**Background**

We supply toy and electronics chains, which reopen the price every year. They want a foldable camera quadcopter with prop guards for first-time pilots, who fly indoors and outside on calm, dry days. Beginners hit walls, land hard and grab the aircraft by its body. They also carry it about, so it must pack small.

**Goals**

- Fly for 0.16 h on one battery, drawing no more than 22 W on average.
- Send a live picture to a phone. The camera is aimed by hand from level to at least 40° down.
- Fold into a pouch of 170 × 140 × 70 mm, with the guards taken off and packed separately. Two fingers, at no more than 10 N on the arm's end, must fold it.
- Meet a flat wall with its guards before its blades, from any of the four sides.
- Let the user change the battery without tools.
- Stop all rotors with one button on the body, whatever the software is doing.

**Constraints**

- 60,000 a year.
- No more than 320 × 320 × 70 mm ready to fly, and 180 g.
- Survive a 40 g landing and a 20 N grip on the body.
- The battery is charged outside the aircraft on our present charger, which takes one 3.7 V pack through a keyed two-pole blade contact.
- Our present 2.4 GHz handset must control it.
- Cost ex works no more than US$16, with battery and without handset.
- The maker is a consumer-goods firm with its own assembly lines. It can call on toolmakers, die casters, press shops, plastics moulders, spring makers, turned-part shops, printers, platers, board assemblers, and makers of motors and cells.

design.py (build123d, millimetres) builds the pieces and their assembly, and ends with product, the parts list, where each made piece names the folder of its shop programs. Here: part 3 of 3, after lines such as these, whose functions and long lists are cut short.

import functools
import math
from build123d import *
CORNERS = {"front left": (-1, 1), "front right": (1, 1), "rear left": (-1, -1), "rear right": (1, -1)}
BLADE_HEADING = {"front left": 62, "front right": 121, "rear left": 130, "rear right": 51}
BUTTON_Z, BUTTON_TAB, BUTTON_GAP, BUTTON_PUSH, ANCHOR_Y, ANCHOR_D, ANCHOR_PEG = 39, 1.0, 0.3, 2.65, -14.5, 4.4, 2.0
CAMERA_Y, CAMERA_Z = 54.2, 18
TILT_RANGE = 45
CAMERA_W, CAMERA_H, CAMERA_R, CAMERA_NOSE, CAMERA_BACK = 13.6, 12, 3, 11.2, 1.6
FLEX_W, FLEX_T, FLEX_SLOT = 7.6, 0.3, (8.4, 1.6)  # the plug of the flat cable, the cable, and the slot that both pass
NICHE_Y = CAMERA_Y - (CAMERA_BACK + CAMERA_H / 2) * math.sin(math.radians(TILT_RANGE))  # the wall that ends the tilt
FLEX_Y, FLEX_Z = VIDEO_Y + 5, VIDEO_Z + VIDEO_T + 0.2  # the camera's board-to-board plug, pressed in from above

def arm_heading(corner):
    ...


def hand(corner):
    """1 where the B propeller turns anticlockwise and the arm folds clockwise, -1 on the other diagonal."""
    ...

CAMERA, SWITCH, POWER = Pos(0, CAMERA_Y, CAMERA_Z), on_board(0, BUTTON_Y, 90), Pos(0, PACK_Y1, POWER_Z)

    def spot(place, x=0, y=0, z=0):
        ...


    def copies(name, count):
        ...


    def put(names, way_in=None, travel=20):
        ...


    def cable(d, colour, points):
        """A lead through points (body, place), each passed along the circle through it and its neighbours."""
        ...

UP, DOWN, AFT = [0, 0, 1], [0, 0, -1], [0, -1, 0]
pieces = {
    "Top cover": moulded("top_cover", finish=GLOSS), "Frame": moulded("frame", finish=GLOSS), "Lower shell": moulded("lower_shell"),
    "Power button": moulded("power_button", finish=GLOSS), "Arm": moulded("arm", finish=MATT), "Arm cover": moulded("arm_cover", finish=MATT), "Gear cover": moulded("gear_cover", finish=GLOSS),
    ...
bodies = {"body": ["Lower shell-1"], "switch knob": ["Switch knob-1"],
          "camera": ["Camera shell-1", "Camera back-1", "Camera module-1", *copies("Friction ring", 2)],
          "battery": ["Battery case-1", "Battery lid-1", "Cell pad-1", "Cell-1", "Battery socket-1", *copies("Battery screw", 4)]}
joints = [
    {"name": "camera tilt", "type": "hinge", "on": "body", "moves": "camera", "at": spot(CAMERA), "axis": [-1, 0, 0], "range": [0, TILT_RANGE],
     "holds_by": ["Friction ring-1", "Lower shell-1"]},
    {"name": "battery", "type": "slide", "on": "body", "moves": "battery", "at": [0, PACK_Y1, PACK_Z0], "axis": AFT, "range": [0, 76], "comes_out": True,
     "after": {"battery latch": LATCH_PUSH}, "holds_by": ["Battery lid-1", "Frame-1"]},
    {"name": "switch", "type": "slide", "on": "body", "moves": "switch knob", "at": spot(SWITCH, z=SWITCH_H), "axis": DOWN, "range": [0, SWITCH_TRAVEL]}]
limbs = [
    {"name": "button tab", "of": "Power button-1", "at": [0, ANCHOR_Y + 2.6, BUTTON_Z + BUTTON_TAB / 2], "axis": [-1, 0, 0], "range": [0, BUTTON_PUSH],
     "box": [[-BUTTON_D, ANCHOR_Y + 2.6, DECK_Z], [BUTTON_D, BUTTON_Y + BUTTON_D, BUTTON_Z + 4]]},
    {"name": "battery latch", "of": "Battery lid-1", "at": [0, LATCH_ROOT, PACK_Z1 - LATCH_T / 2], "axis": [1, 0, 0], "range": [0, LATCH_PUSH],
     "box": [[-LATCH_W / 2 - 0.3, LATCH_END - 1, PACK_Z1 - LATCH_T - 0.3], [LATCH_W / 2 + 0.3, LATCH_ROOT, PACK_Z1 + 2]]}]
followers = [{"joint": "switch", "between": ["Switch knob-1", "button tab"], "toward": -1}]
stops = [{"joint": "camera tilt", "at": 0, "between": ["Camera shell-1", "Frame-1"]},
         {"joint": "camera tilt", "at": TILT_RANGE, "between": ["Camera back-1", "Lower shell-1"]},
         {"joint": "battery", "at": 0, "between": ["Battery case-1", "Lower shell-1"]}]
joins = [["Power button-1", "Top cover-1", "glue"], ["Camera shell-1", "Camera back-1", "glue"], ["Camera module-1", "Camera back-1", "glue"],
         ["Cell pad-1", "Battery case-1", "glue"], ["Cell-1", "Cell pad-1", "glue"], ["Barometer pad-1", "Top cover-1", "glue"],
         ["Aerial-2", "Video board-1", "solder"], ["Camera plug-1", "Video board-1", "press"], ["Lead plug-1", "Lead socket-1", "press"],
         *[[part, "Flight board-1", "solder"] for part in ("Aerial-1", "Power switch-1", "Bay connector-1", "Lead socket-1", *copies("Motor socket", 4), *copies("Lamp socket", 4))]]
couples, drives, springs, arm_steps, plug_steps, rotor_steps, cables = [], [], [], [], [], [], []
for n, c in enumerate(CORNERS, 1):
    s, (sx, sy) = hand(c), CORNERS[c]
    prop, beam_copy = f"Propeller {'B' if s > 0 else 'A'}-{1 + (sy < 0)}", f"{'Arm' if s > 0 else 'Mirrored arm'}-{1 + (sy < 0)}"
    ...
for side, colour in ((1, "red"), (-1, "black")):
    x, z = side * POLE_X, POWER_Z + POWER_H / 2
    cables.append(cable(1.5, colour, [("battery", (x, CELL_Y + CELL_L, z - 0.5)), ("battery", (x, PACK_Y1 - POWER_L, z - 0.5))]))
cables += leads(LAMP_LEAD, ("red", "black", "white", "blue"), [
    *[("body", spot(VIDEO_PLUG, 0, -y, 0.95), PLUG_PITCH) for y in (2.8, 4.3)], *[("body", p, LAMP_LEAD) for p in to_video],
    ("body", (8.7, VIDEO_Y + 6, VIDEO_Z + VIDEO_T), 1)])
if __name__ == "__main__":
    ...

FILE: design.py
    # The flat cable arches over the niche's wall, with slack for the tilt and for the hand that presses its plug in
    arch = [(FLEX_Y + 1.6, FLEX_Z + 0.95), (FLEX_Y + 3.2, FLEX_Z + 1.2), (FLEX_Y + 4.3, FLEX_Z + 3.5), (FLEX_Y + 3.6, CAMERA_Z + 2), (FLEX_Y + 5.6, CAMERA_Z + 4.6), (NICHE_Y - 0.3, CAMERA_Z + 2.4)]
    cables.append(cable(FLEX_T, "orange", [*[("body", (0, y, z)) for y, z in arch], ("camera", spot(CAMERA, 0, -2.6, 0.1)), ("camera", spot(CAMERA, 0, 0.8))]))

    order = [
        put("Lower shell-1"), put("Video board-1", UP, 30), put(copies("Video screw", 2), UP, 30), put("Aerial-2", UP, 30),
        {"group": "camera", "steps": [put("Camera back-1"), put("Camera module-1", [0, 1, 0]), put("Camera shell-1", [0, 1, 0]),
                                      put("Friction ring-1", [-1, 0, 0]), put("Friction ring-2", [1, 0, 0])]},
        put("@camera", UP), put("Camera plug-1", UP),
        # The arms' leads are laid in their lanes, and all plugs lie in the lower shell while the frame goes on; then they are lifted through its wells
        *arm_steps, put("Frame-1", UP, 50), put(copies("Pivot screw", 4), UP), put(copies("Root screw", 4), DOWN),
        {"group": "flight board", "steps": [put("Flight board-1"), put([*copies("Motor socket", 4), *copies("Lamp socket", 4), "Lead socket-1"], UP),
                                            put("Power switch-1, Switch knob-1", UP), put("Bay connector-1", DOWN), put("Aerial-1", UP)]},
        put("@flight board", UP, 30), put(copies("Board screw", 4), UP), *plug_steps, put("Lead plug-1", UP),
        {"group": "top cover", "steps": [put("Top cover-1"), put("Power button-1", DOWN), put("Barometer pad-1", DOWN)]},
        put("@top cover", UP), put(copies("Cover screw", 4), DOWN, 35),
        *rotor_steps,
        {"group": "battery", "steps": [put("Battery case-1"), put("Cell pad-1", UP), put("Cell-1", UP), put("Battery socket-1", UP), put("Battery lid-1", UP),
                                       put(copies("Battery screw", 4), UP)]},
        put("@battery", AFT, 80)]

    lengthwise = {f"{c} rotor": hand(c) * (arm_heading(c) - BLADE_HEADING[c]) % 180 for c in CORNERS}
    show = [{"move": lengthwise | {f"{c} fold": 30 for c in CORNERS}, "seconds": 1},
            {"move": {f"{c} fold": 0 for c in CORNERS}, "seconds": 0.8},
            {"move": {"camera tilt": TILT_RANGE, "button tab": BUTTON_PUSH}, "seconds": 0.6},
            {"move": {"camera tilt": 15, "button tab": 0}, "light": True, "seconds": 0.5},
            {"move": {f"{c} rotor": 2160 for c in CORNERS}, "seconds": 3.1, "steady": True}]

    product = {
        "name": "Folding camera quadcopter", "yearly": 60000, "balances": True,
        "pieces": pieces, "bodies": bodies, "joins": joins, "joints": joints, "limbs": limbs, "followers": followers, "springs": springs, "stops": stops,
        "couples": couples, "drives": drives, "order": order, "show": show,
        "tools": [{"on": "Camera shell-1", "at": spot(CAMERA, y=CAMERA_NOSE), "payload_kg": 0}],  # it carries nothing but its own camera
        # Rails
        #   VBAT  3.7 V, 5 A in hover, 9.2 A at full throttle, 12.4 A with all four motors at their limit: cell with protection board and fuse
        #         (charged outside, through its socket), blade connector J1 (15 A) on the flight board, and an inner plane
        #   +3V0  3.0 V, 40 mA: regulator U5, for controller U1, inertial sensor U2, barometer U3, radio U4 and comparators U6, all on the flight board
        #   RAIL  3.7 V, 0.33 A: VBAT through Q6, which U1 switches on and every reset switches off, for the video board, the lamps and the divider that reads the cell
        # Loads and inputs
        #   Motors, 2.2 A each at full speed: low-side MOSFETs Q1 to Q4 (5 A) with diodes D1 to D4; J2 to J5 (4.5 A); 26 AWG pairs,
        #     red and blue to the A rotors, white and black to the B rotors. No brakes, no encoders.
        #     Blocked, a motor would draw 7 A. Each has a shunt and a comparator, which ends the pulse at 3 A through the timer's ETR input;
        #     after half a second at that limit U1 stops all four.
        #   Arm lamps, 20 mA each: Q5; J7 to J10; yellow and green pairs
        #   Video board, 0.25 A: J6, four leads (RAIL, ground, serial in and out); the camera hangs on it by the flat cable
        #   Power and stop button: SW1 on the flight board. While it is down, Q8 holds U1 in reset, whatever its program does, and the gate
        #     resistors shut off all four motors. Let go, U1 holds the supply on if that has just come up, and otherwise lets it fall.
        "cables": cables,
        "spec": {"grams": 145, "size": [298, None, 60], "volts": 3.7, "watts": 22, "run_hours": 0.16,
                 "loads": [*[{"on": cap, "newtons": 0.7, "way": UP} for cap in copies("Cap", 4)],
                           *[{"joint": f"{c} fold", "newtons": 10} for c in CORNERS],  # two fingers fold an arm out of its detent
                           {"on": "Gear cover-1", "newtons": 8, "way": DOWN},  # a pod and its rotor in a 40 g landing
                           {"on": "Top cover-1", "newtons": 20, "way": DOWN}]}}  # a hand that grips the body
